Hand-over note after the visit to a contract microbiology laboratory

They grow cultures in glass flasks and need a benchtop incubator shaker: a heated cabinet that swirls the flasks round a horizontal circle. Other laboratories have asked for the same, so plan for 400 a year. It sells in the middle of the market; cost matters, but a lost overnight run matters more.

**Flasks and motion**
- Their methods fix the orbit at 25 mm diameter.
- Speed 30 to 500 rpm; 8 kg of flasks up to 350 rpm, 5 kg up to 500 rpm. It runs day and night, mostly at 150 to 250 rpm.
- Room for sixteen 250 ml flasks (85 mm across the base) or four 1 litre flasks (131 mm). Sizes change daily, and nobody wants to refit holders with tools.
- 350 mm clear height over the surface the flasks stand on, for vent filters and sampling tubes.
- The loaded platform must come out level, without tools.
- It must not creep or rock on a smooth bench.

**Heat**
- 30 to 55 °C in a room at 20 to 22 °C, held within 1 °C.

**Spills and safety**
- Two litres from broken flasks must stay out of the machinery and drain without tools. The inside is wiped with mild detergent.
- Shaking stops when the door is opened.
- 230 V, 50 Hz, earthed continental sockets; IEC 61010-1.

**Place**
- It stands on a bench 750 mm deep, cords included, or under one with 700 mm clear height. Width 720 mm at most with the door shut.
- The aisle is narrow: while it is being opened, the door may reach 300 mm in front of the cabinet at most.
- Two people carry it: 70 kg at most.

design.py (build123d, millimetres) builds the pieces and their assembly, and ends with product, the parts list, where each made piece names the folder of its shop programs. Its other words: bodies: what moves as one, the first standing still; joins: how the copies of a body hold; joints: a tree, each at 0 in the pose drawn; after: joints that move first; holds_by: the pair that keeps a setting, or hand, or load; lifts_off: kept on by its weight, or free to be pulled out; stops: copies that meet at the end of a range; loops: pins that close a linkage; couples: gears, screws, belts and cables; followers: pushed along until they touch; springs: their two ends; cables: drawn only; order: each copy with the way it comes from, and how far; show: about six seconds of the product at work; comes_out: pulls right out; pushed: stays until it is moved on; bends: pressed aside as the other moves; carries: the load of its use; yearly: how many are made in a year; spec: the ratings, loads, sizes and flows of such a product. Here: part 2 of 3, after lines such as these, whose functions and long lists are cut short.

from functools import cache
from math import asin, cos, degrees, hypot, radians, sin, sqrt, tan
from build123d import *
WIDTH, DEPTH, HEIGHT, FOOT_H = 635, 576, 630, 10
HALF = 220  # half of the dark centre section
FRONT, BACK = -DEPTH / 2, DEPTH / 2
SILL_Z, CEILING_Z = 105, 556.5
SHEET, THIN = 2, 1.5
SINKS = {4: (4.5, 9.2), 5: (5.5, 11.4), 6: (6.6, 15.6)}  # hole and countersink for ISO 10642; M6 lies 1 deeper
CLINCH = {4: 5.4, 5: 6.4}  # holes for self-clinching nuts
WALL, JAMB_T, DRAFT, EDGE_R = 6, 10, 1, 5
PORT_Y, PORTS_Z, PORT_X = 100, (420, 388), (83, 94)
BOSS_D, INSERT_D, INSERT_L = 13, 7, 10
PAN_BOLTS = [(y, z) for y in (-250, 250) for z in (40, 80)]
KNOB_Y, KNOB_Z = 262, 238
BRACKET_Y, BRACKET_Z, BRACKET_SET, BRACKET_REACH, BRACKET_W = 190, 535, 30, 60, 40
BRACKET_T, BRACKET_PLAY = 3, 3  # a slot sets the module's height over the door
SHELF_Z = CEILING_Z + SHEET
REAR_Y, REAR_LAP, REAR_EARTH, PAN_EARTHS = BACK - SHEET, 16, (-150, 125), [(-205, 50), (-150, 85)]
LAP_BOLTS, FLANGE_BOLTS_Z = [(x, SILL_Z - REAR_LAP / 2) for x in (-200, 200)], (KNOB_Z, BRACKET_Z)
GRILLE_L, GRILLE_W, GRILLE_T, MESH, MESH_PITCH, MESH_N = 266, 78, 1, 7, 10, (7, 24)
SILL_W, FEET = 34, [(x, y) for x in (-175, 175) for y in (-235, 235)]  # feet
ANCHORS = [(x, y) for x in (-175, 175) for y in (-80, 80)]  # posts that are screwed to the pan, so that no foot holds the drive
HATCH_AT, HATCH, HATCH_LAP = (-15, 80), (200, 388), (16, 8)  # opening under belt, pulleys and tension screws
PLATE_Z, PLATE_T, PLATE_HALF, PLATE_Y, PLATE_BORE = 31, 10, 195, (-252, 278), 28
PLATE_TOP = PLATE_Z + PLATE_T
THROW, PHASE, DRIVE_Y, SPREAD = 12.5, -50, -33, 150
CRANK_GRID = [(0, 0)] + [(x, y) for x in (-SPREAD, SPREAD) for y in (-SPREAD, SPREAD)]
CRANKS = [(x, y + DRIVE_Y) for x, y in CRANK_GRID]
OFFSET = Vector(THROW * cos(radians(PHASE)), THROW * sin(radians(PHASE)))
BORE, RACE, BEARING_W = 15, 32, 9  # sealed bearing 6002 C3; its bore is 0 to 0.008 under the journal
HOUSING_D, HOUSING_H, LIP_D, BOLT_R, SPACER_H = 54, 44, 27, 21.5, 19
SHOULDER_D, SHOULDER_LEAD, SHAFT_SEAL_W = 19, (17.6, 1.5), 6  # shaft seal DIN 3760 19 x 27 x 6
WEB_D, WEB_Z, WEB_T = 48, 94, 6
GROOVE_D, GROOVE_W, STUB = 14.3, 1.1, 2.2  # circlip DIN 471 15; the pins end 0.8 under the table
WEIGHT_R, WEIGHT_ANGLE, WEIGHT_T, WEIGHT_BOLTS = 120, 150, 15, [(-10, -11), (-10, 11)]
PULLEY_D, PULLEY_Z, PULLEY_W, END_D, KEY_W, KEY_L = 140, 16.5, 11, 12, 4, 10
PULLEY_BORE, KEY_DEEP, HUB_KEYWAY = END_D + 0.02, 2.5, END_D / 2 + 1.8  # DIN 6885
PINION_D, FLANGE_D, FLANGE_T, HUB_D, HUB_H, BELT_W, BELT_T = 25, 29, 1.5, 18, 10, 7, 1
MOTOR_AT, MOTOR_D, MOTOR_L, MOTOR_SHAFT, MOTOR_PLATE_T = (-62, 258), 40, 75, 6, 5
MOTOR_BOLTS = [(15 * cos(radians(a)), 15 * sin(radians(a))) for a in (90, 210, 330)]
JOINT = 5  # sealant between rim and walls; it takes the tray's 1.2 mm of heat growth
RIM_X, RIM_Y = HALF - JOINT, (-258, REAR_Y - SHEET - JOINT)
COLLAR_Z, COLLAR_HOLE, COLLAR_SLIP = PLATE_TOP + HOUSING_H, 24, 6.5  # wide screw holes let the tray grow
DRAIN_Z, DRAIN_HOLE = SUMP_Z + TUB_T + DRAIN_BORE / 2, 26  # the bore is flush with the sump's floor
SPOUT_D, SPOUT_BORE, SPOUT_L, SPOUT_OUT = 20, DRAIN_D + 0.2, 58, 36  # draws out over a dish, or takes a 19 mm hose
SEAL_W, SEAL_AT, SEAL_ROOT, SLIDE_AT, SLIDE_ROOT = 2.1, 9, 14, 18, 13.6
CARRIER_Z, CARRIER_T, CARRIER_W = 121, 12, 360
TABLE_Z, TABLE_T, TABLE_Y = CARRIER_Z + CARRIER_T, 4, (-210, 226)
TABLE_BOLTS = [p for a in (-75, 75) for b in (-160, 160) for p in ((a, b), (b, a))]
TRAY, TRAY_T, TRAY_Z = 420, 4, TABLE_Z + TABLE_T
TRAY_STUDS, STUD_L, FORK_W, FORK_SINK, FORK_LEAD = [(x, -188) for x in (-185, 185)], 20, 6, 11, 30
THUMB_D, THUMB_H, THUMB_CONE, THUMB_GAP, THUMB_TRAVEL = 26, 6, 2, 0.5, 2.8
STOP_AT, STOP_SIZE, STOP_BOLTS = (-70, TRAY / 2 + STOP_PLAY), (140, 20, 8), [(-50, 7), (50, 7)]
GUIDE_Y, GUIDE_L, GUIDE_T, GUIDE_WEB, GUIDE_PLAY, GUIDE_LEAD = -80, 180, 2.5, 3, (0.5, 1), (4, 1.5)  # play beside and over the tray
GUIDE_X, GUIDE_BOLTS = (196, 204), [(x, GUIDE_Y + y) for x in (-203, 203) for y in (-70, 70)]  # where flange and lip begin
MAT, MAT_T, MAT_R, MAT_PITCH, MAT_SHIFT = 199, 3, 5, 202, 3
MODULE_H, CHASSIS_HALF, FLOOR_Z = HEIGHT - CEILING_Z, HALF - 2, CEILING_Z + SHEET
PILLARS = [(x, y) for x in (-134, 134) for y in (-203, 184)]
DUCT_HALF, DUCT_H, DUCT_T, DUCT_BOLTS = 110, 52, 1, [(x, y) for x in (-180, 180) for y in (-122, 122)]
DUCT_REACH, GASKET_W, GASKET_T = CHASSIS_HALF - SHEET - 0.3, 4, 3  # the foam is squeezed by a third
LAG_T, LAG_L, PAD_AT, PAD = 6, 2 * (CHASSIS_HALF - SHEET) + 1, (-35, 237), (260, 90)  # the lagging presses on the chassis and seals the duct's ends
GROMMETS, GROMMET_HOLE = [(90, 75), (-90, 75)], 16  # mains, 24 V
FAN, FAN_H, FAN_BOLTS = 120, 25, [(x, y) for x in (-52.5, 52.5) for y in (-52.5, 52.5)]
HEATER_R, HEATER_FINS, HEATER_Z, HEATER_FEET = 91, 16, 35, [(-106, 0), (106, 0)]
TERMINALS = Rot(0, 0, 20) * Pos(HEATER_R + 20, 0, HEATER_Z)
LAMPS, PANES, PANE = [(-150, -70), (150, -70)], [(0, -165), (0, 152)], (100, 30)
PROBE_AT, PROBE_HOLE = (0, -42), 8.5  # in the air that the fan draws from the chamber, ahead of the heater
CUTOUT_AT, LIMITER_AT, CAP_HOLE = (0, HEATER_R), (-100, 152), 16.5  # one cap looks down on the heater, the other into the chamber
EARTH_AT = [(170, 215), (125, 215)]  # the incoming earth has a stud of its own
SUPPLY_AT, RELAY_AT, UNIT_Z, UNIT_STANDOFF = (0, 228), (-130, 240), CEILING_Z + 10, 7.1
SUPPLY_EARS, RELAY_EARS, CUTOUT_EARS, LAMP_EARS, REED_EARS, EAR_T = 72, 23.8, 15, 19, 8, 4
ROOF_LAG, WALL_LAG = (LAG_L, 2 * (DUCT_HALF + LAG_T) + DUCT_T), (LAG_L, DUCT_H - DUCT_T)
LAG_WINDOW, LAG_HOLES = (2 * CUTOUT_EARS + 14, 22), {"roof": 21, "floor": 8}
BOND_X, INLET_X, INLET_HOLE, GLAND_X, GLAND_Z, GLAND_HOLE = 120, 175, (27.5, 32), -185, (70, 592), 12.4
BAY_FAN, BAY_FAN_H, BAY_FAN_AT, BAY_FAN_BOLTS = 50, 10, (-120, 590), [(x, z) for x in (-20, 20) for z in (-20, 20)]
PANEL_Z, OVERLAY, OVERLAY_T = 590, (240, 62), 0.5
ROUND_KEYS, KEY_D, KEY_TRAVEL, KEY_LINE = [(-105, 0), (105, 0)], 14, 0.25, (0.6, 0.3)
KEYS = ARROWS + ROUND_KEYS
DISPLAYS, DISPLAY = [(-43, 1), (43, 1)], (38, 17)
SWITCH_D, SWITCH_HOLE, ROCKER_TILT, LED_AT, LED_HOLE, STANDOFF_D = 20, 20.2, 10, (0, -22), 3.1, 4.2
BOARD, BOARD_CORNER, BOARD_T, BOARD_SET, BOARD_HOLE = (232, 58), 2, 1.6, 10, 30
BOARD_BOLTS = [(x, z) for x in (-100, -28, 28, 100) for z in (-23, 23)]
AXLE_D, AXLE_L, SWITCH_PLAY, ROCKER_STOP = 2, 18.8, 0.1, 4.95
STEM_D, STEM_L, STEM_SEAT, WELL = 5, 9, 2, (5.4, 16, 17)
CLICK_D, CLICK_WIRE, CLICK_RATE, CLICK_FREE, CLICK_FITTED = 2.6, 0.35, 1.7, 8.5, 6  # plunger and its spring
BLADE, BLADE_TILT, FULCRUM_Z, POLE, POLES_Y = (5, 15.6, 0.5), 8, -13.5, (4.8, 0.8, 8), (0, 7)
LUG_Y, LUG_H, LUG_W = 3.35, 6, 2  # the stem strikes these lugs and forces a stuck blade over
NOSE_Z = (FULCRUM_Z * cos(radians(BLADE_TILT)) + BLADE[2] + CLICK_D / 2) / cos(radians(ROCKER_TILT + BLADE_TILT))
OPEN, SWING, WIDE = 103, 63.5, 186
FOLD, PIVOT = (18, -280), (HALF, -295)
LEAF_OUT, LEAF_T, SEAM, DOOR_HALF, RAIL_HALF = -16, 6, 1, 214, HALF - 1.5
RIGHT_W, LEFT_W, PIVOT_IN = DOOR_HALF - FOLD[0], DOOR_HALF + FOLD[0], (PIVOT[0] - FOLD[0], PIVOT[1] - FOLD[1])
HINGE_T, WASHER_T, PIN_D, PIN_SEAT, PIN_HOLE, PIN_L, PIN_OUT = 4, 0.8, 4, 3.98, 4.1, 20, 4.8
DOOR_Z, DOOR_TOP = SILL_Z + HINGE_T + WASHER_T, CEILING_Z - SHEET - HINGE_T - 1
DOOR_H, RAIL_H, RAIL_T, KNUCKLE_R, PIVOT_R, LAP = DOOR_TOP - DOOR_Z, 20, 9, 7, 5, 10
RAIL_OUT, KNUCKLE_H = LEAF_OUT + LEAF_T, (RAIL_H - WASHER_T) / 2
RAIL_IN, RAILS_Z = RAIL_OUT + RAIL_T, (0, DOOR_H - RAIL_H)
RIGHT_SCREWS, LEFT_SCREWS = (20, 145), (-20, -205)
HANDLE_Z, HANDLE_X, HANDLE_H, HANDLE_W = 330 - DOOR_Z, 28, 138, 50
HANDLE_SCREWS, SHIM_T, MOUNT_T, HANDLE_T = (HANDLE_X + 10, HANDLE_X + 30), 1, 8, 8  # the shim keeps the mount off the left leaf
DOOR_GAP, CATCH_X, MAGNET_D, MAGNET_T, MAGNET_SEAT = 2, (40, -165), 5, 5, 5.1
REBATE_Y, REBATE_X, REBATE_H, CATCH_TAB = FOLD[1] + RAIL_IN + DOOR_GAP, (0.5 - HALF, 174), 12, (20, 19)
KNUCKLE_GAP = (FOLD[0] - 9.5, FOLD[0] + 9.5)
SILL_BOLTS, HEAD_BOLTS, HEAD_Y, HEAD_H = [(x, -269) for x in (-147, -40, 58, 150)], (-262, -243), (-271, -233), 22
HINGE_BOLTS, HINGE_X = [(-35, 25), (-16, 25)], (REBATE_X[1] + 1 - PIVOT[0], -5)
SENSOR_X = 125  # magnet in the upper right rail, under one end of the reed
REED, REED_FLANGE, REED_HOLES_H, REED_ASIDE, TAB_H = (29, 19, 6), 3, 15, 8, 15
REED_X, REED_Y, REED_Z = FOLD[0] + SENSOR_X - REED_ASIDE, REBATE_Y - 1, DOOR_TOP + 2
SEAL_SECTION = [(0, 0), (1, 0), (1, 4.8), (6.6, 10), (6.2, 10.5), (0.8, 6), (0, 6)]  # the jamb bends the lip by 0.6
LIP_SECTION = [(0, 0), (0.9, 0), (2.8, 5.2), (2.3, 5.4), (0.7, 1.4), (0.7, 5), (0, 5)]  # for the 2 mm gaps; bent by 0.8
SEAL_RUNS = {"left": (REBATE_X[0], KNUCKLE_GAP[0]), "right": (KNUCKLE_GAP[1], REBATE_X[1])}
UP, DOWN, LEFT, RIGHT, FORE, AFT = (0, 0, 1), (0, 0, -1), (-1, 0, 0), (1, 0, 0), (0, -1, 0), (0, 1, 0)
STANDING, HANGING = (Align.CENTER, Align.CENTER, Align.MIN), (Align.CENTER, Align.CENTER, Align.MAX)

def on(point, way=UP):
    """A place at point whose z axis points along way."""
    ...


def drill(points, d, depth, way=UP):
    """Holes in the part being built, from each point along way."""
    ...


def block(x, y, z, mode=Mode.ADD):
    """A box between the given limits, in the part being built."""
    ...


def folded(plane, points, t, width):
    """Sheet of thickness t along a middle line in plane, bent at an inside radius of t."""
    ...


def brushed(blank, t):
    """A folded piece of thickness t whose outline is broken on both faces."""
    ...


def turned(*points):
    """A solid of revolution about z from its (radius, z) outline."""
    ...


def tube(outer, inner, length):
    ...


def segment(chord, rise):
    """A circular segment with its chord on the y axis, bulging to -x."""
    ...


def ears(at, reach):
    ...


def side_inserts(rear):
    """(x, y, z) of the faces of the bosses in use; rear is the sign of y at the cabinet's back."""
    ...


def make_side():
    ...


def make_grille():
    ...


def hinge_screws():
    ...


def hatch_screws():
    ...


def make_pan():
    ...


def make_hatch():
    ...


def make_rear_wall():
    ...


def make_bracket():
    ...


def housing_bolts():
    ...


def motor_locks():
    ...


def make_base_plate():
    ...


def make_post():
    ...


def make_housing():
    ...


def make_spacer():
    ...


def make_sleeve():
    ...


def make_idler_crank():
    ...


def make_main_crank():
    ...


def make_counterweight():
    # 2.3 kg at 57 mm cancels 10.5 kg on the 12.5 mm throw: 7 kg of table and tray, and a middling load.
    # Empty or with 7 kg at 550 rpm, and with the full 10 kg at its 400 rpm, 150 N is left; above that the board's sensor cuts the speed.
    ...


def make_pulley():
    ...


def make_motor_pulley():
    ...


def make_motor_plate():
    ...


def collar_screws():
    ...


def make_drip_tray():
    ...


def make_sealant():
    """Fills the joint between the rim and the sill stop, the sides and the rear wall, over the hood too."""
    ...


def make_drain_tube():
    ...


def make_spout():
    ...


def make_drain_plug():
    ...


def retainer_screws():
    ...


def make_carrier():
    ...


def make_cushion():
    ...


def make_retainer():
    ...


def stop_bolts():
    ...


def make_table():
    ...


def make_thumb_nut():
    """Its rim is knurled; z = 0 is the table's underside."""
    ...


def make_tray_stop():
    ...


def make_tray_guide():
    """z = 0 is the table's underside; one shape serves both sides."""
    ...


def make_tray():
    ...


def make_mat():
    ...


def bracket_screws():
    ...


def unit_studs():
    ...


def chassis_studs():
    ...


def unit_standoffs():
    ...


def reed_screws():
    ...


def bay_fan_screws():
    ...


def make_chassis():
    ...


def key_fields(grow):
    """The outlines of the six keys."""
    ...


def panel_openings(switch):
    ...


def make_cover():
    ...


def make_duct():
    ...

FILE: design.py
def make_roof_lagging():
    with BuildPart() as lagging:
        with BuildSketch():
            Rectangle(*ROOF_LAG)
            with Locations(CUTOUT_AT):
                Rectangle(*LAG_WINDOW, mode=Mode.SUBTRACT)
        extrude(amount=LAG_T)
        drill([*GROMMETS, PROBE_AT], LAG_HOLES["roof"], LAG_T)
    return lagging.part


def make_wall_lagging():
    with BuildPart() as lagging:
        Box(*WALL_LAG, LAG_T, align=STANDING)
    return lagging.part


def make_floor_lagging():
    with BuildPart() as lagging:
        with BuildSketch(), Locations(PAD_AT):
            Rectangle(*PAD)
        extrude(amount=LAG_T)
        drill(unit_standoffs(), LAG_HOLES["floor"], LAG_T)
    return lagging.part


def make_pane():
    with BuildPart() as pane:
        with BuildSketch():
            SlotOverall(PANE[0] + 14, PANE[1] + 14)
        extrude(amount=SHEET)
    return pane.part


def make_overlay():
    with BuildPart() as overlay:
        with BuildSketch():
            RectangleRounded(*OVERLAY, 2)
            add(panel_openings(SWITCH_HOLE + 1.4), mode=Mode.SUBTRACT)  # passes the switch's catches
        extrude(amount=OVERLAY_T)
        with BuildSketch(Plane.XY.offset(OVERLAY_T)):  # each key bends at its scored outline, which a finger feels
            add(key_fields(KEY_LINE[0] / 2))
            add(key_fields(-KEY_LINE[0] / 2), mode=Mode.SUBTRACT)
        extrude(amount=-KEY_LINE[1], mode=Mode.SUBTRACT)
    return overlay.part


def make_window():
    with BuildPart() as window:
        with BuildSketch():
            RectangleRounded(DISPLAY[0] - 0.2, DISPLAY[1] - 0.2, 1)
        extrude(amount=SHEET)
    return window.part


def make_board():
    with BuildPart() as board:
        with BuildSketch():
            RectangleRounded(*BOARD, BOARD_CORNER)
        extrude(amount=BOARD_T)
        drill([(0, 0)], BOARD_HOLE, BOARD_T)
        drill(BOARD_BOLTS, 3.2, BOARD_T)
    return board.part


# ---------------------------------------------------------------- door

def leaf(x0, x1, holes):
    with BuildPart() as pane:
        block((x0, x1), (LEAF_OUT, RAIL_OUT), (0, DOOR_H))
        drill([(x, LEAF_OUT, z) for x, z in holes], 4.8, LEAF_T, AFT)
    return pane.part


def leaf_holes(xs):
    return [(x, z + RAIL_H / 2) for x in xs for z in RAILS_Z]


def make_right_leaf():
    with BuildPart() as pane:
        add(leaf(SEAM, RIGHT_W, leaf_holes(RIGHT_SCREWS) + [(x, HANDLE_Z) for x in HANDLE_SCREWS]))
        with BuildSketch(Plane.XZ.offset(-RAIL_OUT)), Locations((RIGHT_W, 0), (RIGHT_W, DOOR_H)):  # room for the rails' pivot eyes
            RectangleRounded(8, 2 * RAIL_H + 4, 3)
        extrude(amount=LEAF_T, mode=Mode.SUBTRACT)
    return pane.part


def make_left_leaf():
    return leaf(-LEFT_W, -SEAM, leaf_holes(LEFT_SCREWS))


def rail_outline(length, eye=False):
    """A rail running to +x from its knuckle; the eye takes the pivot pin."""
    with BuildSketch() as outline:
        Circle(KNUCKLE_R)
        Polygon((2, RAIL_OUT), (length, RAIL_OUT), (length, RAIL_IN), (0, RAIL_IN), (-KNUCKLE_R / 2, -KNUCKLE_R * sqrt(3) / 2), align=None)
        inside = [(KNUCKLE_R, RAIL_IN)]
        if eye:
            neck = PIVOT_IN[0] - PIVOT_R
            Polygon((neck, PIVOT_IN[1]), (length, PIVOT_IN[1]), (length, RAIL_OUT), (neck, RAIL_OUT), align=None)
            with Locations(PIVOT_IN):
                Circle(PIVOT_R)
            inside += [(neck, RAIL_OUT), (length, RAIL_OUT)]
        fillet([outline.vertices().sort_by_distance(p)[0] for p in inside], 4.5)
    return outline.sketch


def rail(outline, screws, catch):
    with BuildPart() as bar:
        extrude(outline, amount=RAIL_H, dir=UP)
        block((-LAP, LAP), (-LAP, LAP), (KNUCKLE_H, RAIL_H), Mode.SUBTRACT)
        drill([(abs(x), RAIL_OUT, RAIL_H / 2) for x in screws], 4, RAIL_T, AFT)
        drill([(abs(catch), RAIL_IN, RAIL_H / 2)], MAGNET_SEAT, MAGNET_T - DOOR_GAP, FORE)
    return bar.part


def make_right_rail():
    with BuildPart() as bar:
        add(rail(rail_outline(RAIL_HALF - FOLD[0], eye=True), RIGHT_SCREWS, CATCH_X[0]))
        drill([(0, 0), PIVOT_IN], PIN_SEAT, RAIL_H)
        drill([(SENSOR_X, RAIL_OUT + RAIL_T / 2)], MAGNET_SEAT, RAIL_H)
    return bar.part


def make_left_rail():
    """Lies upside down in the door, so that its knuckle rides on the right rail's."""
    with BuildPart() as bar:
        add(rail(rail_outline(RAIL_HALF + FOLD[0]), LEFT_SCREWS, CATCH_X[1]))
        drill([(0, 0)], PIN_HOLE, RAIL_H)
    return bar.part


def make_hinge_plate():
    r, back = PIVOT_R + 0.5, RIM_Y[0] - JOINT - PIVOT[1]
    with BuildPart() as plate:
        with BuildSketch() as outline:
            Polygon((HINGE_X[0], -r), (0, -r), (0, r), (HINGE_X[1], r), (HINGE_X[1], back), (HINGE_X[0], back), align=None)
            fillet([v for v in outline.vertices() if v.X < -1], 3)
            Circle(r)
        extrude(amount=HINGE_T)
        drill([(0, 0)], PIN_HOLE, HINGE_T)
        drill(HINGE_BOLTS, 4.5, HINGE_T)
    return plate.part


def make_sill_stop():
    m, long, middle = THIN / 2, REBATE_X[1] - REBATE_X[0], sum(REBATE_X) / 2
    with BuildPart() as stop:
        with Locations((middle, 0)):
            add(folded(Plane.YZ, [(RIM_Y[0] - JOINT, m), (REBATE_Y + m, m), (REBATE_Y + m, CATCH_TAB[1])], THIN, long))
        with BuildSketch(Plane.XZ):  # low enough for the tray's nuts to pass, with a tab for each magnet
            with Locations((middle, 0)):
                RectangleRounded(long, 2 * REBATE_H, 3)
            with Locations(*[(FOLD[0] + x, 0) for x in CATCH_X]):
                RectangleRounded(CATCH_TAB[0], 2 * CATCH_TAB[1], 5)
        extrude(amount=BACK, mode=Mode.INTERSECT)
        block(KNUCKLE_GAP, (FRONT, 0), (2 * THIN + 0.5, REBATE_H), Mode.SUBTRACT)
        drill(SILL_BOLTS, 4.5, THIN)
    return stop.part


def head_rail_blank():
    """Ties the sides together, stops the door and carries its upper hinge; z = 0 is the module's underside."""
    m, low, web = SHEET / 2, BRACKET_Z - CEILING_Z - 8, HALF - 7
    with BuildPart() as head:
        with Locations((0, sum(HEAD_Y) / 2)):
            add(folded(Plane.XZ, [(m - HALF, low), (m - HALF, -m), (HALF - m, -m), (HALF - m, low)], SHEET, HEAD_Y[1] - HEAD_Y[0]))
        with Locations((sum(REBATE_X) / 2, 0)):
            add(folded(Plane.YZ, [(HEAD_Y[0] - SHEET, -m), (REBATE_Y + m, -m), (REBATE_Y + m, -HEAD_H)], SHEET, REBATE_X[1] - REBATE_X[0]))
        block((-web, web), (HEAD_Y[0] - SHEET, HEAD_Y[0]), (-SHEET, 0))
        block((REBATE_X[1] + 3, web), (REBATE_Y, HEAD_Y[0]), (-SHEET, 0))
        block(KNUCKLE_GAP, (FRONT, 0), (-HEAD_H, -2 * SHEET - 0.5), Mode.SUBTRACT)
        drill([(-HALF, y, BRACKET_Z - CEILING_Z) for y in HEAD_BOLTS], 5.5, 2 * HALF, RIGHT)
        drill(hinge_screws(), 4, SHEET, DOWN)
    return head.part


def make_head_rail():
    return brushed(head_rail_blank(), SHEET)


def profile(section, length):
    with BuildPart() as seal:
        with BuildSketch():
            Polygon(*section, align=None)
        extrude(amount=length, dir=UP)
    return seal.part


def make_door_seal():
    return profile(SEAL_SECTION, DOOR_H - 2 * RAIL_H)


def make_fold_seal():
    return profile(LIP_SECTION, DOOR_H)


def make_stop_seal(side):
    return profile(LIP_SECTION, SEAL_RUNS[side][1] - SEAL_RUNS[side][0])


def tongue():
    with BuildSketch() as outline:
        with BuildLine():
            flank = RadiusArc((0, 19), (42, 6), 90)
            mirror(flank, about=Plane.XZ)
            ThreePointArc((42, 6), (46, 0), (42, -6))
            Line((0, 19), (0, -19))
        make_face()
    return outline.sketch


def make_handle_shim():
    with BuildPart() as shim:
        extrude(tongue(), amount=SHIM_T, dir=UP)
        drill([(x - HANDLE_X, 0) for x in HANDLE_SCREWS], 4.5, SHIM_T)
    return shim.part


def make_handle_mount():
    with BuildPart() as mount:
        with BuildSketch():
            add(tongue())
            add(segment(HANDLE_H - 8, HANDLE_W - 7))
        extrude(amount=MOUNT_T)
        drill([(x - HANDLE_X, 0) for x in HANDLE_SCREWS], 4, MOUNT_T)
    return mount.part


def make_handle():
    with BuildPart() as handle:
        with BuildSketch() as outline:
            add(segment(HANDLE_H + 4, HANDLE_W))
            fillet(outline.vertices(), 2)
        extrude(amount=HANDLE_T)
    return handle.part


# ---------------------------------------------------------------- bought parts

def hexagon(across, high):
    with BuildPart() as prism:
        with BuildSketch():
            RegularPolygon(across / 2, 6, major_radius=False)
        extrude(amount=high)
    return prism.part


@cache
def button_screw(d, length):
    r, high = {3: (2.85, 1.65), 4: (3.8, 2.2), 5: (4.75, 2.75), 8: (7, 4.4)}[d]
    with BuildPart() as screw:
        with BuildSketch(Plane.XZ):
            with BuildLine():
                Polyline((0.5 * r, high), (0, high), (0, -length), (d / 2, -length), (d / 2, 0), (r, 0), (r, 0.15 * high))
                RadiusArc((0.5 * r, high), (r, 0.15 * high), 1.1 * r)
            make_face()
        revolve(axis=Axis.Z)
        add(Pos(0, 0, 0.4 * high) * hexagon(0.62 * d, high), mode=Mode.SUBTRACT)
    return screw.part


@cache
def flat_screw(d, length):
    r = 1.12 * d
    return turned((0, 0), (r, 0), (d / 2, d / 2 - r), (d / 2, -length), (0, -length)) - Pos(0, 0, -0.4 * d) * hexagon(0.62 * d, d)


def seated(d, length, points, z, within):
    """Countersunk screws, drawn down into their countersinks in the face at z."""
    return [place * flat_screw(d, length) for place in above(points, z - SINKS[d][1] / 2 + 1.12 * d, within=within)]


def nut(d, across, high):
    return hexagon(across, high) - Cylinder(d / 2, 3 * high)


def clinch_nut(d, outside):
    return turned((d / 2, -0.9), (CLINCH[d] / 2, -0.9), (CLINCH[d] / 2, 0), (outside / 2, 0), (outside / 2, 2), (d / 2, 2))


def rod(d, z0, z1):
    return turned((0, z0), (d / 2, z0), (d / 2, z1), (0, z1))


def circlip(groove, outer):
    return tube(outer, groove, 1) - Pos(outer / 2, 0) * Box(outer / 2, 2, 3)


def unit(size, reach):
    """A boxed unit with two fixing ears."""
    with BuildPart() as box:
        Box(*size, align=STANDING)
        Box(2 * reach + 10, 12, EAR_T, align=STANDING)
        drill(ears((0, 0), reach), 4.5, EAR_T)
    return box.part


def make_reed_switch():
    length, high, thick = REED
    with BuildPart() as switch:
        block((-length / 2, length / 2), (0, high), (0, REED_FLANGE))
        block((-length / 2, length / 2), (0, thick), (0, thick))  # the reed lies along this edge
        drill(ears((0, REED_HOLES_H), REED_EARS), 3.4, REED_FLANGE)
    return switch.part


def make_foot():
    return turned((0, 0), (18, 0), (20, FOOT_H), (4, FOOT_H), (4, FOOT_H + 10), (0, FOOT_H + 10))


def make_knob():
    return Pos(0, 0, 24) * Sphere(12.5) + rod(9, 0, 14) + rod(5, -12, 0)


def make_nipple():
    barb = turned((0, 4), (3, 4), (3, 9), (3.7, 9), (3, 13), (3.7, 13), (2.8, 17), (0, 17))
    return hexagon(13, 4) + barb + rod(8, -16, 0) - rod(4, -16, 17)


def make_gland():
    return hexagon(15, 3.5) + turned((0, -8), (6, -8), (6, 5.5), (8.3, 5.5), (8.3, 17), (6, 22), (0, 22)) - rod(6, -8, 22)


def make_motor_socket():
    return hexagon(15, 3) + rod(12, -10, 13)


def make_motor_plug():
    return turned((0, 13), (6, 13), (6, 5), (7.5, 5), (7.5, 38), (4, 47), (0, 47))


def make_shaft_seal():
    r, lip = LIP_D / 2, SHOULDER_D / 2 - 0.1
    return turned((r, 0), (r, SHAFT_SEAL_W), (r - 1.2, SHAFT_SEAL_W), (r - 1.2, 1.2), (lip + 1.6, 1.2), (lip + 1.4, 5), (lip, 4), (lip + 0.6, 0))


def grommet(hole, bore, sheet):
    """z = 0 is the sheet's upper face."""
    r, b = hole / 2, bore / 2
    return turned((b, -sheet - 2), (r + 2, -sheet - 2), (r + 2, -sheet), (r, -sheet), (r, 0), (r + 2, 0), (r + 2, THIN), (b, THIN))


def make_motor():
    with BuildPart() as motor:
        add(rod(MOTOR_D, 0, MOTOR_L) + rod(16, -2, 0))
        drill([(0, 0, -2)], MOTOR_SHAFT + 0.1, 30)
        drill(MOTOR_BOLTS, 3, 7)
    return motor.part


def make_motor_shaft():
    return rod(MOTOR_SHAFT, -26, 27.9) - Pos(MOTOR_SHAFT - 0.5, 0, -16) * Box(MOTOR_SHAFT, MOTOR_SHAFT, 20)


def make_belt():
    with BuildPart() as belt:
        for t, mode in ((BELT_T, Mode.ADD), (0, Mode.SUBTRACT)):
            a, b = PULLEY_D / 2 + t, PINION_D / 2 + t
            run = Vector(MOTOR_AT) - Vector(CRANKS[0])
            turn = 90 - degrees(asin((a - b) / run.length))
            out = [run.normalized().rotate(Axis.Z, s * turn) for s in (1, -1)]
            with BuildSketch():
                with BuildLine():
                    ThreePointArc(out[0] * a, run.normalized() * -a, out[1] * a)
                    ThreePointArc(run + out[0] * b, run + run.normalized() * b, run + out[1] * b)
                    for way in out:
                        Line(way * a, run + way * b)
                make_face()
            extrude(amount=BELT_W / 2, both=True, mode=mode)
    return belt.part


def make_key():
    return extrude(Plane.YZ * SlotOverall(KEY_L, KEY_W, rotation=90), amount=KEY_W)


def make_fan():
    with BuildPart() as fan:
        with BuildSketch(Plane.XY, Plane.XY.offset(FAN_H - EAR_T)):
            RectangleRounded(FAN, FAN, 7)
        extrude(amount=EAR_T)
        Cylinder(FAN / 2 - 0.5, FAN_H, align=STANDING)
        drill([(0, 0)], FAN - 4, FAN_H)
        drill(FAN_BOLTS, 4.4, FAN_H)
        Cylinder(25, FAN_H, align=STANDING)
        with Locations((0, 0, FAN_H - 3)), PolarLocations(0, 2, angular_range=180):
            Box(FAN, 5, 3, align=STANDING)
        with PolarLocations(38, 7), Locations((0, 0, 11)):
            Box(34, 24, 1.5, rotation=(40, 0, 0))
    return fan.part


def make_bay_fan():
    with BuildPart() as fan:
        with BuildSketch():
            RectangleRounded(BAY_FAN, BAY_FAN, 4)
        extrude(amount=BAY_FAN_H)
        drill([(0, 0)], BAY_FAN - 2, BAY_FAN_H)
        drill(BAY_FAN_BOLTS, 3.3, BAY_FAN_H)
        Cylinder(11, BAY_FAN_H, align=STANDING)
        Box(BAY_FAN, 3, 1.5, align=STANDING)
        with PolarLocations(16, 7), Locations((0, 0, 6)):
            Box(13, 9, 1, rotation=(40, 0, 0))
    return fan.part


def make_heater():
    with BuildPart() as heater:
        with Locations((0, 0, HEATER_Z)):
            Torus(HEATER_R, HEATER_FINS / 2)  # over the fins
        for x, _ in HEATER_FEET:
            s = x / abs(x)
            block((s * (HEATER_R - 1), s * (HEATER_R + 1)), (-6, 6), (0, HEATER_Z))
            block((s * HEATER_R, x + s * 6), (-6, 6), (0, EAR_T))
        with Locations(TERMINALS):
            Box(24, 20, 12, align=(Align.MAX, Align.CENTER, Align.CENTER))
        drill(HEATER_FEET, 4.5, EAR_T)
    return heater.part


def make_gasket():
    with BuildPart() as gasket:
        with BuildSketch(Plane.YZ), Locations((0, MODULE_H / 2 + 0.75)):
            Rectangle(DEPTH - 8, MODULE_H - 6.5)
            Rectangle(DEPTH - 8 - 2 * GASKET_W, MODULE_H - 6.5 - 2 * GASKET_W, mode=Mode.SUBTRACT)
        extrude(amount=GASKET_T)
    return gasket.part


def c13_face(high, grow=0):
    return extrude(offset(Polygon((-11.5, -7.5), (11.5, -7.5), (11.5, 3), (7, 7.5), (-7, 7.5), (-11.5, 3), align=None), grow, kind=Kind.INTERSECTION), amount=high)


def c14_pins(thick=2):
    # IEC 60320 C14: pins 4 x 2, 14 apart, earth 4 off and longer
    return [Pos(x, y, -15) * Box(thick, 4, length, align=STANDING) for x, y, length in ((-7, -2, 12), (7, -2, 12), (0, 2, 15))]


def barbs(across, panel):
    """The two catches of a snap-in unit, behind a panel of that thickness."""
    x = across / 2
    return extrude(Plane.XZ * Polygon((-x - 0.6, -panel), (0.4 - x, -12), (x - 0.4, -12), (x + 0.6, -panel), align=None), amount=2, both=True)


def make_inlet():
    body = Pos(0, -4) * (Box(INLET_HOLE[0] - 0.2, INLET_HOLE[1] - 0.2, 24, align=HANGING) + Box(31, 36, 2, align=STANDING) + barbs(INLET_HOLE[0], THIN))
    return body - Pos(0, 0, -15) * c13_face(17, 0.3) + c14_pins()


def make_connector():
    return Pos(0, 0, -15) * c13_face(18) + Pos(0, 0, 3) * Box(25, 18, 26, align=STANDING) + Pos(0, 0, 29) * Cone(7, 4.5, 18, align=STANDING) - c14_pins(1.96)


def make_mains_plug():
    # CEE 7/7: pins 4.8, 19 apart
    body = turned((0, 0), (18, 0), (18, -19), (14, -24), (9, -42), (5, -46), (4.5, -60), (0, -60))
    return body + [Pos(x, 0) * rod(4.8, 0, 19) for x in (-9.5, 9.5)] - Pos(0, 10) * rod(5.5, -15, 0)


def make_switch_body():
    floor, reach, r = -WELL[2], POLES_Y[1], POLE[1] / 2
    contact = FULCRUM_Z - reach * tan(radians(BLADE_TILT)) - r / cos(radians(BLADE_TILT))
    outside = turned((0, -20), (SWITCH_D / 2, -20), (SWITCH_D / 2, 0), (11.5, 0), (11, 2), (0, 2)) + barbs(SWITCH_HOLE, THIN + OVERLAY_T)
    with BuildPart() as body:
        add(outside)
        drill([(0, 0, -ROCKER_STOP)], 16.8, SWITCH_D)
        Box(*WELL, align=HANGING, mode=Mode.SUBTRACT)
        Cylinder((AXLE_D + SWITCH_PLAY) / 2, AXLE_L + 2 * SWITCH_PLAY, rotation=(0, 90, 0), mode=Mode.SUBTRACT)
        with BuildSketch(Plane.YZ):
            Polygon((-1, floor), (1, floor), (0, FULCRUM_Z), align=None)  # fulcrum, on the middle pole
            with Locations((reach, (floor + contact) / 2), (-reach, (floor + contact) / 2)):  # contact, on the outer pole, and a dead rest
                SlotCenterToCenter(contact - floor, 2 * r, rotation=90)
        extrude(amount=WELL[0] / 2, both=True)
        with Locations(*[(0, y, -20) for y in POLES_Y]):
            Box(*POLE, align=HANGING)
    return body.part


def make_rocker():
    with BuildPart() as rocker:
        Sphere(8.3)
        block((-10, 10), (-10, 10), (-3.8, 6.2), Mode.INTERSECT)
        with Locations((0, 0, 19.2)):
            Cylinder(16, 20, rotation=(0, 90, 0), mode=Mode.SUBTRACT)
        Cylinder(AXLE_D / 2, AXLE_L, rotation=(0, 90, 0))
        Cylinder(STEM_D / 2, STEM_L, align=HANGING)
        drill([(0, 0, STEM_SEAT)], CLICK_D + SWITCH_PLAY, STEM_SEAT + STEM_L, DOWN)
    return rocker.part


def make_rocker_plunger():
    with BuildPart() as plunger, Locations((0, 0, NOSE_Z)):
        Cylinder(CLICK_D / 2, STEM_SEAT - CLICK_FITTED - NOSE_Z, align=STANDING)
        Sphere(CLICK_D / 2)
    return plunger.part


def make_contact_blade():
    with BuildPart() as blade:
        Box(*BLADE, align=STANDING)
        with GridLocations(0, 2 * LUG_Y + BLADE[2], 1, 2):
            Box(LUG_W, BLADE[2], LUG_H, align=STANDING)
    return blade.part


def make_tact_body():
    return Box(6, 6, 3.5, align=STANDING) - rod(3.6, 2.5 - KEY_TRAVEL, 3.5)


# ---------------------------------------------------------------- where the pieces stand

def above(points, z, way=UP, within=Location()):
    return [within * on((x, y, z), way) for x, y in points]


SIDES = [Pos(HALF, 0), Rot(0, 0, 180) * Pos(HALF, 0)]
ORBIT = Pos(OFFSET.X, OFFSET.Y + DRIVE_Y)
THROWS = [Pos(x, y, PLATE_TOP) * Rot(0, 0, PHASE) for x, y in CRANKS]
MOTOR = Pos(*MOTOR_AT, PLATE_TOP + MOTOR_PLATE_T)
PANEL = Pos(0, FRONT, PANEL_Z) * Rot(90, 0, 0)
SWITCH = PANEL * Pos(0, 0, OVERLAY_T)
ROCKER_OFF, BLADE_OFF = SWITCH * Rot(-ROCKER_TILT, 0, 0), SWITCH * Pos(0, 0, FULCRUM_Z) * Rot(BLADE_TILT, 0, 0)
DRAIN = on((0, FRONT, DRAIN_Z), AFT)
INLET = Location(Plane((INLET_X, BACK, PANEL_Z + 4), x_dir=LEFT, z_dir=AFT))
FOLD_AT = Vector(PIVOT) - Vector(PIVOT_IN).rotate(Axis.Z, OPEN)
RIGHT_LEAF = Pos(FOLD_AT.X, FOLD_AT.Y, DOOR_Z) * Rot(0, 0, OPEN)
LEFT_LEAF = Pos(FOLD_AT.X, FOLD_AT.Y, DOOR_Z) * Rot(0, 0, -SWING)
HANDLE = RIGHT_LEAF * Pos(HANDLE_X, LEAF_OUT, HANDLE_Z) * Rot(90, 0, 0)
PLUG_AT, ROOF_Z, HEAD_Z = (75, 150, HEIGHT + 18), FLOOR_Z + DUCT_H, CEILING_Z - SHEET - HINGE_T

REARS = (1, -1)
INSERTS = [side * on(p, LEFT) for side, rear in zip(SIDES, REARS) for p in side_inserts(rear)]
SIDE_SCREWS = [side * on((-SHEET, y, z), LEFT) for side in SIDES for y, z in PAN_BOLTS]
HEAD_SCREWS = [side * on((-SHEET, rear * y, BRACKET_Z), LEFT) for side, rear in zip(SIDES, REARS) for y in HEAD_BOLTS]
BRACKETS = [side * Pos(0, y, CEILING_Z) for side in SIDES for y in (-BRACKET_Y, BRACKET_Y)]
PORTS = [side * on((PORT_X[1], PORT_Y, z), RIGHT) for side in SIDES for z in PORTS_Z[::-1]]
BEARINGS = above(CRANKS, PLATE_TOP) + above(CRANKS, PLATE_TOP + BEARING_W + SPACER_H) + above(CRANK_GRID, CARRIER_Z, within=ORBIT)
CIRCLIPS = [place * Pos(x, 0, z) for x, z in ((0, -1), (THROW, CARRIER_Z + BEARING_W - PLATE_TOP)) for place in THROWS]
MATS = [(x, y + MAT_SHIFT) for x in (-MAT_PITCH / 2, MAT_PITCH / 2) for y in (-MAT_PITCH / 2, MAT_PITCH / 2)]
EARTHS = [*above(EARTH_AT, FLOOR_Z), on((BOND_X, BACK - THIN, PANEL_Z), FORE), on((PAN_EARTHS[0][0], BACK - SHEET, PAN_EARTHS[0][1]), FORE),
          on((PAN_EARTHS[1][0], BACK, PAN_EARTHS[1][1]), AFT), on((REAR_EARTH[0], REAR_Y, REAR_EARTH[1]), AFT)]
GLANDS = [on((GLAND_X, BACK, z), AFT) for z in GLAND_Z]
CUTOUT_STUDS = ears(CUTOUT_AT, CUTOUT_EARS)
STUDS = above(chassis_studs(), CEILING_Z) + above(CUTOUT_STUDS, ROOF_Z - DUCT_T) + above(hinge_screws(), CEILING_Z, DOWN)
LOCK_NUTS = (above(unit_studs(), FLOOR_Z + EAR_T) + above(DUCT_BOLTS, FLOOR_Z + DUCT_T) + above(CUTOUT_STUDS, ROOF_Z + EAR_T)
             + above(hinge_screws(), HEAD_Z, DOWN))
CLINCH_NUTS = (above(bracket_screws(), FLOOR_Z) + above(hinge_screws() + SILL_BOLTS, SILL_Z - SHEET, DOWN) + above(hatch_screws(), FOOT_H + SHEET)
               + [on((x, REAR_Y - SHEET, z), FORE) for x, z in LAP_BOLTS])
LEAF_SCREWS = [door * on((x, LEAF_OUT, z), FORE) for door, xs in ((RIGHT_LEAF, RIGHT_SCREWS), (LEFT_LEAF, LEFT_SCREWS)) for x, z in leaf_holes(xs)]
HANDLE_BOLTS = [RIGHT_LEAF * on((x, RAIL_OUT, HANDLE_Z), AFT) for x in HANDLE_SCREWS]
CATCHES = [door * on((x, RAIL_IN + DOOR_GAP, z + RAIL_H / 2), FORE) for door, x in zip((RIGHT_LEAF, LEFT_LEAF), CATCH_X) for z in RAILS_Z]

STOP_SEALS = {side: [Location(Plane((b, REBATE_Y, DOOR_Z + 0.7), x_dir=FORE, z_dir=LEFT)), Location(Plane((a, REBATE_Y, DOOR_TOP - 0.7), x_dir=FORE, z_dir=RIGHT))]
              for side, (a, b) in SEAL_RUNS.items()}

if __name__ == "__main__":
    side, grille, bracket, post, foot, housing, spacer, idler, shaft_seal, cushion, retainer = (make() for make in (
        make_side, make_grille, make_bracket, make_post, make_foot, make_housing, make_spacer, make_idler_crank, make_shaft_seal, make_cushion, make_retainer))
    thumb_nut, mat, pane, window, wall_lagging, right_rail, left_rail, hinge_plate, door_seal = (make() for make in (
        make_thumb_nut, make_mat, make_pane, make_window, make_wall_lagging, make_right_rail, make_left_rail, make_hinge_plate, make_door_seal))
    sleeve, knob, tact, insert = make_sleeve(), make_knob(), make_tact_body(), tube(INSERT_D, 5, -INSERT_L)
    inner, outer, clip = tube(20.4, BORE, BEARING_W), tube(RACE, 20.9, BEARING_W), circlip(GROOVE_D, 19)
    pillar = hexagon(7, 70) - rod(4, 0, 12) - rod(4, 58, 70)
    stud, lock_nut, clinch, gasket = rod(4, 0, 12), nut(4, 7, 3.2) + tube(6.6, 4, 5), clinch_nut(4, 7.9), make_gasket()
    port_nut, gland_nut, standoff, washer = nut(8, 13, 4), nut(12, 18, 6), tube(STANDOFF_D, 3, BOARD_SET), tube(9, 4.3, WASHER_T)
    lamp, plunger, magnet = unit((26, 52, 18), LAMP_EARS), rod(3.5, 2.5, BOARD_SET), rod(MAGNET_D, 0, MAGNET_T)
    thermostat, fan_screw = unit((18, 18, 12), CUTOUT_EARS) + rod(16, -SHEET, 0), turned((0, 3.5), (2.6, 3.5), (4, 2), (4, 0), (2.1, 0), (2.1, -6), (0.4, -9.5), (0, -9.5))
    pin, headed_pin, o_ring = rod(PIN_D, 0, PIN_L), rod(PIN_D, 0, PIN_L) + rod(7, PIN_L, PIN_L + 1.5), Torus(7.5, 0.75)
    assembly = Compound(children=[
        Pos(0, 0, FOOT_H) * make_pan(),  # Base pan-1
        Pos(*HATCH_AT, FOOT_H - THIN) * make_hatch(),  # Belt hatch-1
        *[place * button_screw(4, 6) for place in above(hatch_screws(), FOOT_H - THIN, DOWN)],  # Hatch screw
        *[place * side for place in SIDES],  # Side
        *[place * insert for place in INSERTS],  # Insert
        *[place * button_screw(5, 12) for place in SIDE_SCREWS],  # Side screw
        *[place * Pos(0, 0, SHELF_Z + WALL) * Rot(0, -DRAFT, 0) * Pos(GRILLE_W / 2 + 0.5, 0) * grille for place in SIDES],  # Side grille
        *[place * button_screw(8, 16) for place in PORTS[:3]],  # Port plug
        PORTS[3] * make_nipple(),  # Hose nipple-1
        *[place * Pos(0, 0, PORT_X[0] - PORT_X[1] - 4) * port_nut for place in PORTS],  # Port nut
        *[place * foot for place in above(FEET, 0)],  # Foot
        *[place * post for place in above(FEET + ANCHORS, FOOT_H + SHEET)],  # Post
        *[place * button_screw(8, 20) for place in above(FEET + ANCHORS, PLATE_TOP)],  # Post screw
        *[place * button_screw(8, 10) for place in above(ANCHORS, FOOT_H, DOWN)],  # Anchor screw
        Pos(0, REAR_Y, SILL_Z) * make_rear_wall(),  # Rear wall-1
        *[place * on((-SHEET, rear * KNOB_Y, KNOB_Z), LEFT) * knob for place, rear in zip(SIDES, REARS)],  # Ball knob
        *[place * on((-SHEET, rear * KNOB_Y, BRACKET_Z), LEFT) * button_screw(5, 12) for place, rear in zip(SIDES, REARS)],  # Wall screw
        *[on((x, BACK, z), AFT) * button_screw(4, 8) for x, z in LAP_BOLTS],  # Lap screw with thread lock
        *[place * bracket for place in BRACKETS],  # Module bracket
        *[place * on((BRACKET_SET - BRACKET_T, 0, BRACKET_Z - CEILING_Z), LEFT) * button_screw(5, 12) for place in BRACKETS],  # Bracket screw
        Pos(0, 0, PLATE_Z) * make_base_plate(),  # Base plate-1
        *[place * housing for place in above(CRANKS, PLATE_TOP)],  # Bearing housing
        *[place * spacer for place in above(CRANKS, PLATE_TOP + BEARING_W)],  # Bearing spacer
        *[place * sleeve for place in above(CRANKS, PLATE_TOP + BEARING_W)],  # Distance sleeve
        *[place * inner for place in BEARINGS],  # Inner ring
        *[place * outer for place in BEARINGS],  # Outer ring
        *[place * shaft_seal for place in above(CRANKS, COLLAR_Z - SHAFT_SEAL_W)],  # Shaft seal
        *seated(5, 20, [(x, -y) for x, y in housing_bolts()], -PLATE_Z, Rot(180, 0, 0)),  # Housing screw
        THROWS[0] * make_main_crank(),  # Main crank-1
        *[place * idler for place in THROWS[1:]],  # Idler crank
        *[place * clip for place in CIRCLIPS],  # Circlip
        THROWS[0] * Pos(0, 0, WEB_Z + WEB_T - PLATE_TOP) * make_counterweight(),  # Counterweight-1
        *seated(6, 20, WEIGHT_BOLTS, WEB_Z + WEB_T + WEIGHT_T - PLATE_TOP, THROWS[0]),  # Weight screw
        THROWS[0] * Pos(0, 0, PULLEY_Z - PLATE_TOP) * make_pulley(),  # Drive pulley-1
        THROWS[0] * Pos(END_D / 2 - KEY_DEEP, 0, PULLEY_Z + PULLEY_W / 2 - PLATE_TOP) * make_key(),  # Parallel key-1
        THROWS[0] * Pos(0, 0, PULLEY_Z - 1 - PLATE_TOP) * circlip(END_D - 0.5, 16),  # Pulley circlip-1
        Pos(*MOTOR_AT, PLATE_TOP) * make_motor_plate(),  # Motor plate-1
        MOTOR * make_motor(),  # Motor-1
        MOTOR * make_motor_shaft(),  # Motor shaft-1
        *[place * button_screw(3, 10) for place in above(MOTOR_BOLTS, -MOTOR_PLATE_T, DOWN, MOTOR)],  # Motor screw
        *[place * button_screw(8, 16) for place in above(motor_locks(), PLATE_Z, DOWN)],  # Tension screw
        Pos(*MOTOR_AT, PULLEY_Z) * make_motor_pulley(),  # Motor pulley-1
        Pos(*MOTOR_AT) * on((MOTOR_SHAFT / 2 + 5.5, 0, PULLEY_Z + PULLEY_W + HUB_H / 2), RIGHT) * rod(4, -6, 0),  # Set screw-1
        Pos(*CRANKS[0], PULLEY_Z + PULLEY_W / 2) * make_belt(),  # Belt-1
        Location() * make_drip_tray(),  # Drip tray-1
        Location() * make_sealant(),  # Rim sealant-1
        *[on(p) * washer for p in collar_screws()],  # Collar washer
        *[on(p) * Pos(0, 0, WASHER_T) * button_screw(4, 10) for p in collar_screws()],  # Collar screw
        DRAIN * make_drain_tube(),  # Drain tube-1
        DRAIN * Pos(0, 0, SLIDE_AT) * o_ring,  # Spout seal-1
        DRAIN * make_spout(),  # Drain spout-1
        DRAIN * Rot(180, 0, 0) * grommet(DRAIN_HOLE, SPOUT_D, SHEET),  # Drain grommet-1
        DRAIN * Pos(0, 0, -THIN) * make_drain_plug(),  # Drain plug-1
        DRAIN * Pos(0, 0, SEAL_AT - THIN) * o_ring,  # Plug seal-1
        ORBIT * Pos(0, 0, CARRIER_Z) * make_carrier(),  # Carrier-1
        *[place * cushion for place in above(CRANK_GRID[1:], CARRIER_Z, within=ORBIT)],  # Bearing cushion
        *[place * retainer for place in above(CRANK_GRID, CARRIER_Z - SHEET, within=ORBIT)],  # Bearing retainer
        *[place * button_screw(4, 10) for place in above(retainer_screws(), CARRIER_Z - SHEET, DOWN, ORBIT)],  # Retainer screw
        ORBIT * Pos(0, 0, TABLE_Z) * make_table(),  # Table-1
        *seated(4, 12, TABLE_BOLTS, TRAY_Z, ORBIT),  # Table screw
        ORBIT * Pos(*STOP_AT, TRAY_Z) * make_tray_stop(),  # Tray stop-1
        *seated(4, 12, stop_bolts(), TRAY_Z + STOP_SIZE[2], ORBIT),  # Stop screw
        *[ORBIT * Pos(0, GUIDE_Y, TABLE_Z) * Rot(0, 0, a) * make_tray_guide() for a in (0, 180)],  # Tray guide
        *[place * button_screw(4, 6) for place in above(GUIDE_BOLTS, TABLE_Z - GUIDE_T, DOWN, ORBIT)],  # Guide screw
        ORBIT * Pos(0, 0, TRAY_Z) * make_tray(),  # Tray-1
        *[place * rod(5, 0, STUD_L) for place in above(TRAY_STUDS, TRAY_Z + TRAY_T, DOWN, ORBIT)],  # Tray stud
        *[place * thumb_nut for place in above(TRAY_STUDS, TABLE_Z, within=ORBIT)],  # Thumb nut
        *[place * nut(5, 8, 2.5) for place in above(TRAY_STUDS, TABLE_Z - THUMB_GAP - THUMB_H - THUMB_TRAVEL, DOWN, ORBIT)],  # Keeper nut
        *[place * mat for place in above(MATS, TRAY_Z + TRAY_T, within=ORBIT)],  # Sticky mat
        Pos(0, 0, CEILING_Z) * make_chassis(),  # Module chassis-1
        *[place * stud for place in STUDS],  # Stud
        *[place * clinch for place in CLINCH_NUTS],  # Clinch nut
        *[place * lock_nut for place in LOCK_NUTS],  # Lock nut
        *[place * Pos(CHASSIS_HALF - HALF, 0, CEILING_Z) * gasket for place in SIDES],  # Plenum gasket
        *[place * button_screw(4, 8) for place in above(bracket_screws(), CEILING_Z - BRACKET_T, DOWN)],  # Module screw
        *[place * pillar for place in above(PILLARS, FLOOR_Z)],  # Pillar
        Pos(0, 0, FLOOR_Z) * make_fan(),  # Fan-1
        Pos(0, 0, FLOOR_Z) * make_heater(),  # Heater-1
        Pos(*CUTOUT_AT, ROOF_Z) * thermostat,  # Thermal cut-out-1
        Pos(*LIMITER_AT, FLOOR_Z) * thermostat,  # Chamber limiter-1
        *[place * tube(UNIT_STANDOFF, 4, UNIT_Z - CEILING_Z) for place in above(unit_standoffs(), CEILING_Z)],  # Unit standoff
        Pos(0, 0, FLOOR_Z) * make_floor_lagging(),  # Floor lagging-1
        Pos(*SUPPLY_AT, UNIT_Z) * unit((129, 97, 30), SUPPLY_EARS),  # Power supply-1
        Pos(*RELAY_AT, UNIT_Z) * unit((35, 45, 24), RELAY_EARS),  # Heater relay-1
        *[place * button_screw(4, 10) for place in above(unit_standoffs(), UNIT_Z + EAR_T)],  # Unit screw
        *[place * lamp for place in above(LAMPS, FLOOR_Z)],  # Lamp
        *[place * pane for place in above(PANES, FLOOR_Z)],  # Ceiling pane
        Pos(*PROBE_AT, ROOF_Z) * (hexagon(13, 6) + rod(8, -7, 0) + rod(4, -24, -7)),  # Temperature probe-1
        on((*PROBE_AT, ROOF_Z - DUCT_T), DOWN) * port_nut,  # Probe nut-1
        Pos(REED_X, REED_Y, REED_Z) * Rot(90, 0, 0) * make_reed_switch(),  # Reed switch-1
        *[Pos(0, -REED_FLANGE, CEILING_Z) * on(p, FORE) * button_screw(3, 6) for p in reed_screws()],  # Reed screw
        *[place * Pos(0, 0, -t) * stud for place, t in zip(EARTHS, (SHEET, SHEET, THIN, SHEET, SHEET, SHEET))],  # Earth stud
        *[place * tube(8, 4.3, 0.8) for place in EARTHS],  # Toothed washer
        *[place * Pos(0, 0, 0.8) * nut(4, 7, 3.2) for place in EARTHS],  # Earth nut
        Pos(0, 0, FLOOR_Z) * make_duct(),  # Air duct-1
        *[place * grommet(GROMMET_HOLE, 5, DUCT_T) for place in above(GROMMETS, ROOF_Z)],  # Grommet
        *[Location(Plane((0, s * (DUCT_HALF + DUCT_T / 2), ROOF_Z - (DUCT_H - DUCT_T) / 2), x_dir=RIGHT, z_dir=(0, s, 0))) * wall_lagging for s in (-1, 1)],  # Wall lagging
        Pos(0, 0, ROOF_Z) * make_roof_lagging(),  # Roof lagging-1
        Pos(0, 0, CEILING_Z) * make_cover(),  # Module cover-1
        *[place * button_screw(4, 6) for place in above(PILLARS, HEIGHT)],  # Cover screw
        on((BAY_FAN_AT[0], BACK - THIN, BAY_FAN_AT[1]), FORE) * make_bay_fan(),  # Bay fan-1
        *[on(p, AFT) * fan_screw for p in bay_fan_screws()],  # Fan screw
        PANEL * make_overlay(),  # Overlay-1
        *[PANEL * Pos(x, z, OVERLAY_T - SHEET) * window for x, z in DISPLAYS],  # Display window
        PANEL * Pos(*LED_AT) * rod(LED_HOLE - 0.1, -3, OVERLAY_T),  # Light pipe-1
        *[place * standoff for place in above(BOARD_BOLTS, 0, DOWN, PANEL)],  # Standoff
        PANEL * Pos(0, 0, -BOARD_SET - BOARD_T) * make_board(),  # Control board-1
        *[place * button_screw(3, 6) for place in above(BOARD_BOLTS, -BOARD_SET - BOARD_T, DOWN, PANEL)],  # Board screw
        *[PANEL * Pos(x, z, -BOARD_SET) * tact for x, z in KEYS],  # Key switch
        *[PANEL * Pos(x, z, -BOARD_SET) * plunger for x, z in KEYS],  # Key plunger
        SWITCH * make_switch_body(),  # Mains switch-1
        ROCKER_OFF * make_rocker(),  # Rocker-1
        ROCKER_OFF * Pos(0, 0, STEM_SEAT - CLICK_FITTED) * tube(CLICK_D, CLICK_D - 2 * CLICK_WIRE, CLICK_FITTED),  # Rocker spring-1
        ROCKER_OFF * make_rocker_plunger(),  # Rocker plunger-1
        BLADE_OFF * make_contact_blade(),  # Contact blade-1
        INLET * make_inlet(),  # Mains inlet-1
        INLET * make_connector(),  # Cord connector-1
        on(PLUG_AT, (0.26, -0.97, 0)) * make_mains_plug(),  # Mains plug-1
        GLANDS[0] * make_gland(),  # Cable gland-1
        GLANDS[1] * make_motor_socket(),  # Drive socket-1
        GLANDS[1] * make_motor_plug(),  # Drive plug-1
        *[place * Pos(0, 0, -6 - t) * gland_nut for place, t in zip(GLANDS, (SHEET, THIN))],  # Gland nut
        Pos(0, 0, SILL_Z) * make_sill_stop(),  # Sill stop-1
        *[place * button_screw(4, 6) for place in above(SILL_BOLTS, SILL_Z + THIN)],  # Sill screw
        Pos(0, 0, CEILING_Z) * make_head_rail(),  # Head rail-1
        *[place * button_screw(5, 12) for place in HEAD_SCREWS],  # Head screw
        *[place * make_stop_seal("left") for place in STOP_SEALS["left"]],  # Left stop seal
        *[place * make_stop_seal("right") for place in STOP_SEALS["right"]],  # Right stop seal
        *[Pos(*PIVOT, z) * hinge_plate for z in (SILL_Z, HEAD_Z)],  # Hinge plate
        *[place * button_screw(4, 8) for place in above(hinge_screws(), SILL_Z + HINGE_T)],  # Hinge screw
        RIGHT_LEAF * make_right_leaf(),  # Right leaf-1
        LEFT_LEAF * make_left_leaf(),  # Left leaf-1
        *[RIGHT_LEAF * Pos(0, 0, z) * right_rail for z in RAILS_Z],  # Right rail
        *[LEFT_LEAF * Pos(0, 0, z + RAIL_H) * Rot(0, 180, 0) * left_rail for z in RAILS_Z],  # Left rail
        *[place * washer for place in LEAF_SCREWS + HANDLE_BOLTS],  # Leaf washer
        *[place * Pos(0, 0, WASHER_T) * button_screw(4, 14) for place in LEAF_SCREWS],  # Leaf screw
        *[RIGHT_LEAF * Pos(0, 0, z + 0.2) * headed_pin for z in RAILS_Z],  # Fold pin
        *[RIGHT_LEAF * Pos(0, 0, z + KNUCKLE_H) * washer for z in RAILS_Z],  # Fold washer
        RIGHT_LEAF * Pos(*PIVOT_IN, -PIN_OUT) * pin,  # Lower pivot-1
        RIGHT_LEAF * Pos(*PIVOT_IN, -WASHER_T) * washer,  # Pivot washer-1
        RIGHT_LEAF * Pos(*PIVOT_IN, DOOR_H + PIN_OUT - PIN_L) * pin,  # Upper pivot-1
        *[place * magnet for place in CATCHES],  # Catch magnet
        RIGHT_LEAF * Pos(SENSOR_X, RAIL_OUT + RAIL_T / 2, DOOR_H - MAGNET_T) * magnet,  # Sensor magnet-1
        *[place * door_seal for place in (RIGHT_LEAF * Pos(RIGHT_W, LEAF_OUT, RAIL_H), LEFT_LEAF * Pos(-LEFT_W, LEAF_OUT, DOOR_H - RAIL_H) * Rot(0, 180, 0))],  # Door seal
        RIGHT_LEAF * Pos(SEAM, LEAF_OUT + 0.3, DOOR_H) * Rot(0, 180, 0) * make_fold_seal(),  # Fold seal-1
        HANDLE * make_handle_shim(),  # Handle shim-1
        HANDLE * Pos(0, 0, SHIM_T) * make_handle_mount(),  # Handle mount-1
        HANDLE * Pos(0, 0, SHIM_T + MOUNT_T) * make_handle(),  # Handle-1
        *[place * Pos(0, 0, WASHER_T) * button_screw(4, 14) for place in HANDLE_BOLTS],  # Handle screw
    ])


# ---------------------------------------------------------------- the product

def each(name, *numbers):
    """Copies by number: each("Pin", 3) is Pin-1 to Pin-3, each("Pin", 2, 3) is Pin-2 and Pin-3."""
    first, last = (1, *numbers)[-2:]
    return [f"{name}-{n}" for n in range(first, last + 1)]


def made(folder, material, finish, **more):
    return {"folder": folder, "material": material, "finish": finish, **more}


def bought(name, finish, material, grams, *threads, **more):
    return {"bought": name, "finish": finish, "material": material, "grams": grams, **({"threads": list(threads)} if threads else {}), **more}


def thread(male, d, pitch, z0, z1, x=0, y=0):
    return {"male": male, "d": d, "pitch": pitch, "from": [x, y, z0], "to": [x, y, z1]}


def put(copies, way=None, travel=700, **more):
    step = {"put": [copies] if isinstance(copies, str) else copies, **more}
    return {**step, "from": list(way), "travel": travel} if way else step


def group(name, *steps):
    return {"group": name, "steps": list(steps)}


def joined(copies, to, how):
    return [[a, b, how] for a, b in zip(copies, [to] * len(copies) if isinstance(to, str) else to)]


def act(name, grip, at, by, curve, joint=None, mate=None):
    return {"act": name, **({"joint": joint} if joint else {"mate": mate}), "from": curve[0][0], "to": curve[-1][0], "grip": grip, "at": list(at),
            "hold": "Base pan-1", "by": by, "curve": curve, "source": "worked"}


def bearing(n):
    return [f"Inner ring-{n}", f"Outer ring-{n}"]


def facing(place, way):
    return tuple(round(v, 6) for v in (place * Pos(way)).position - place.position)
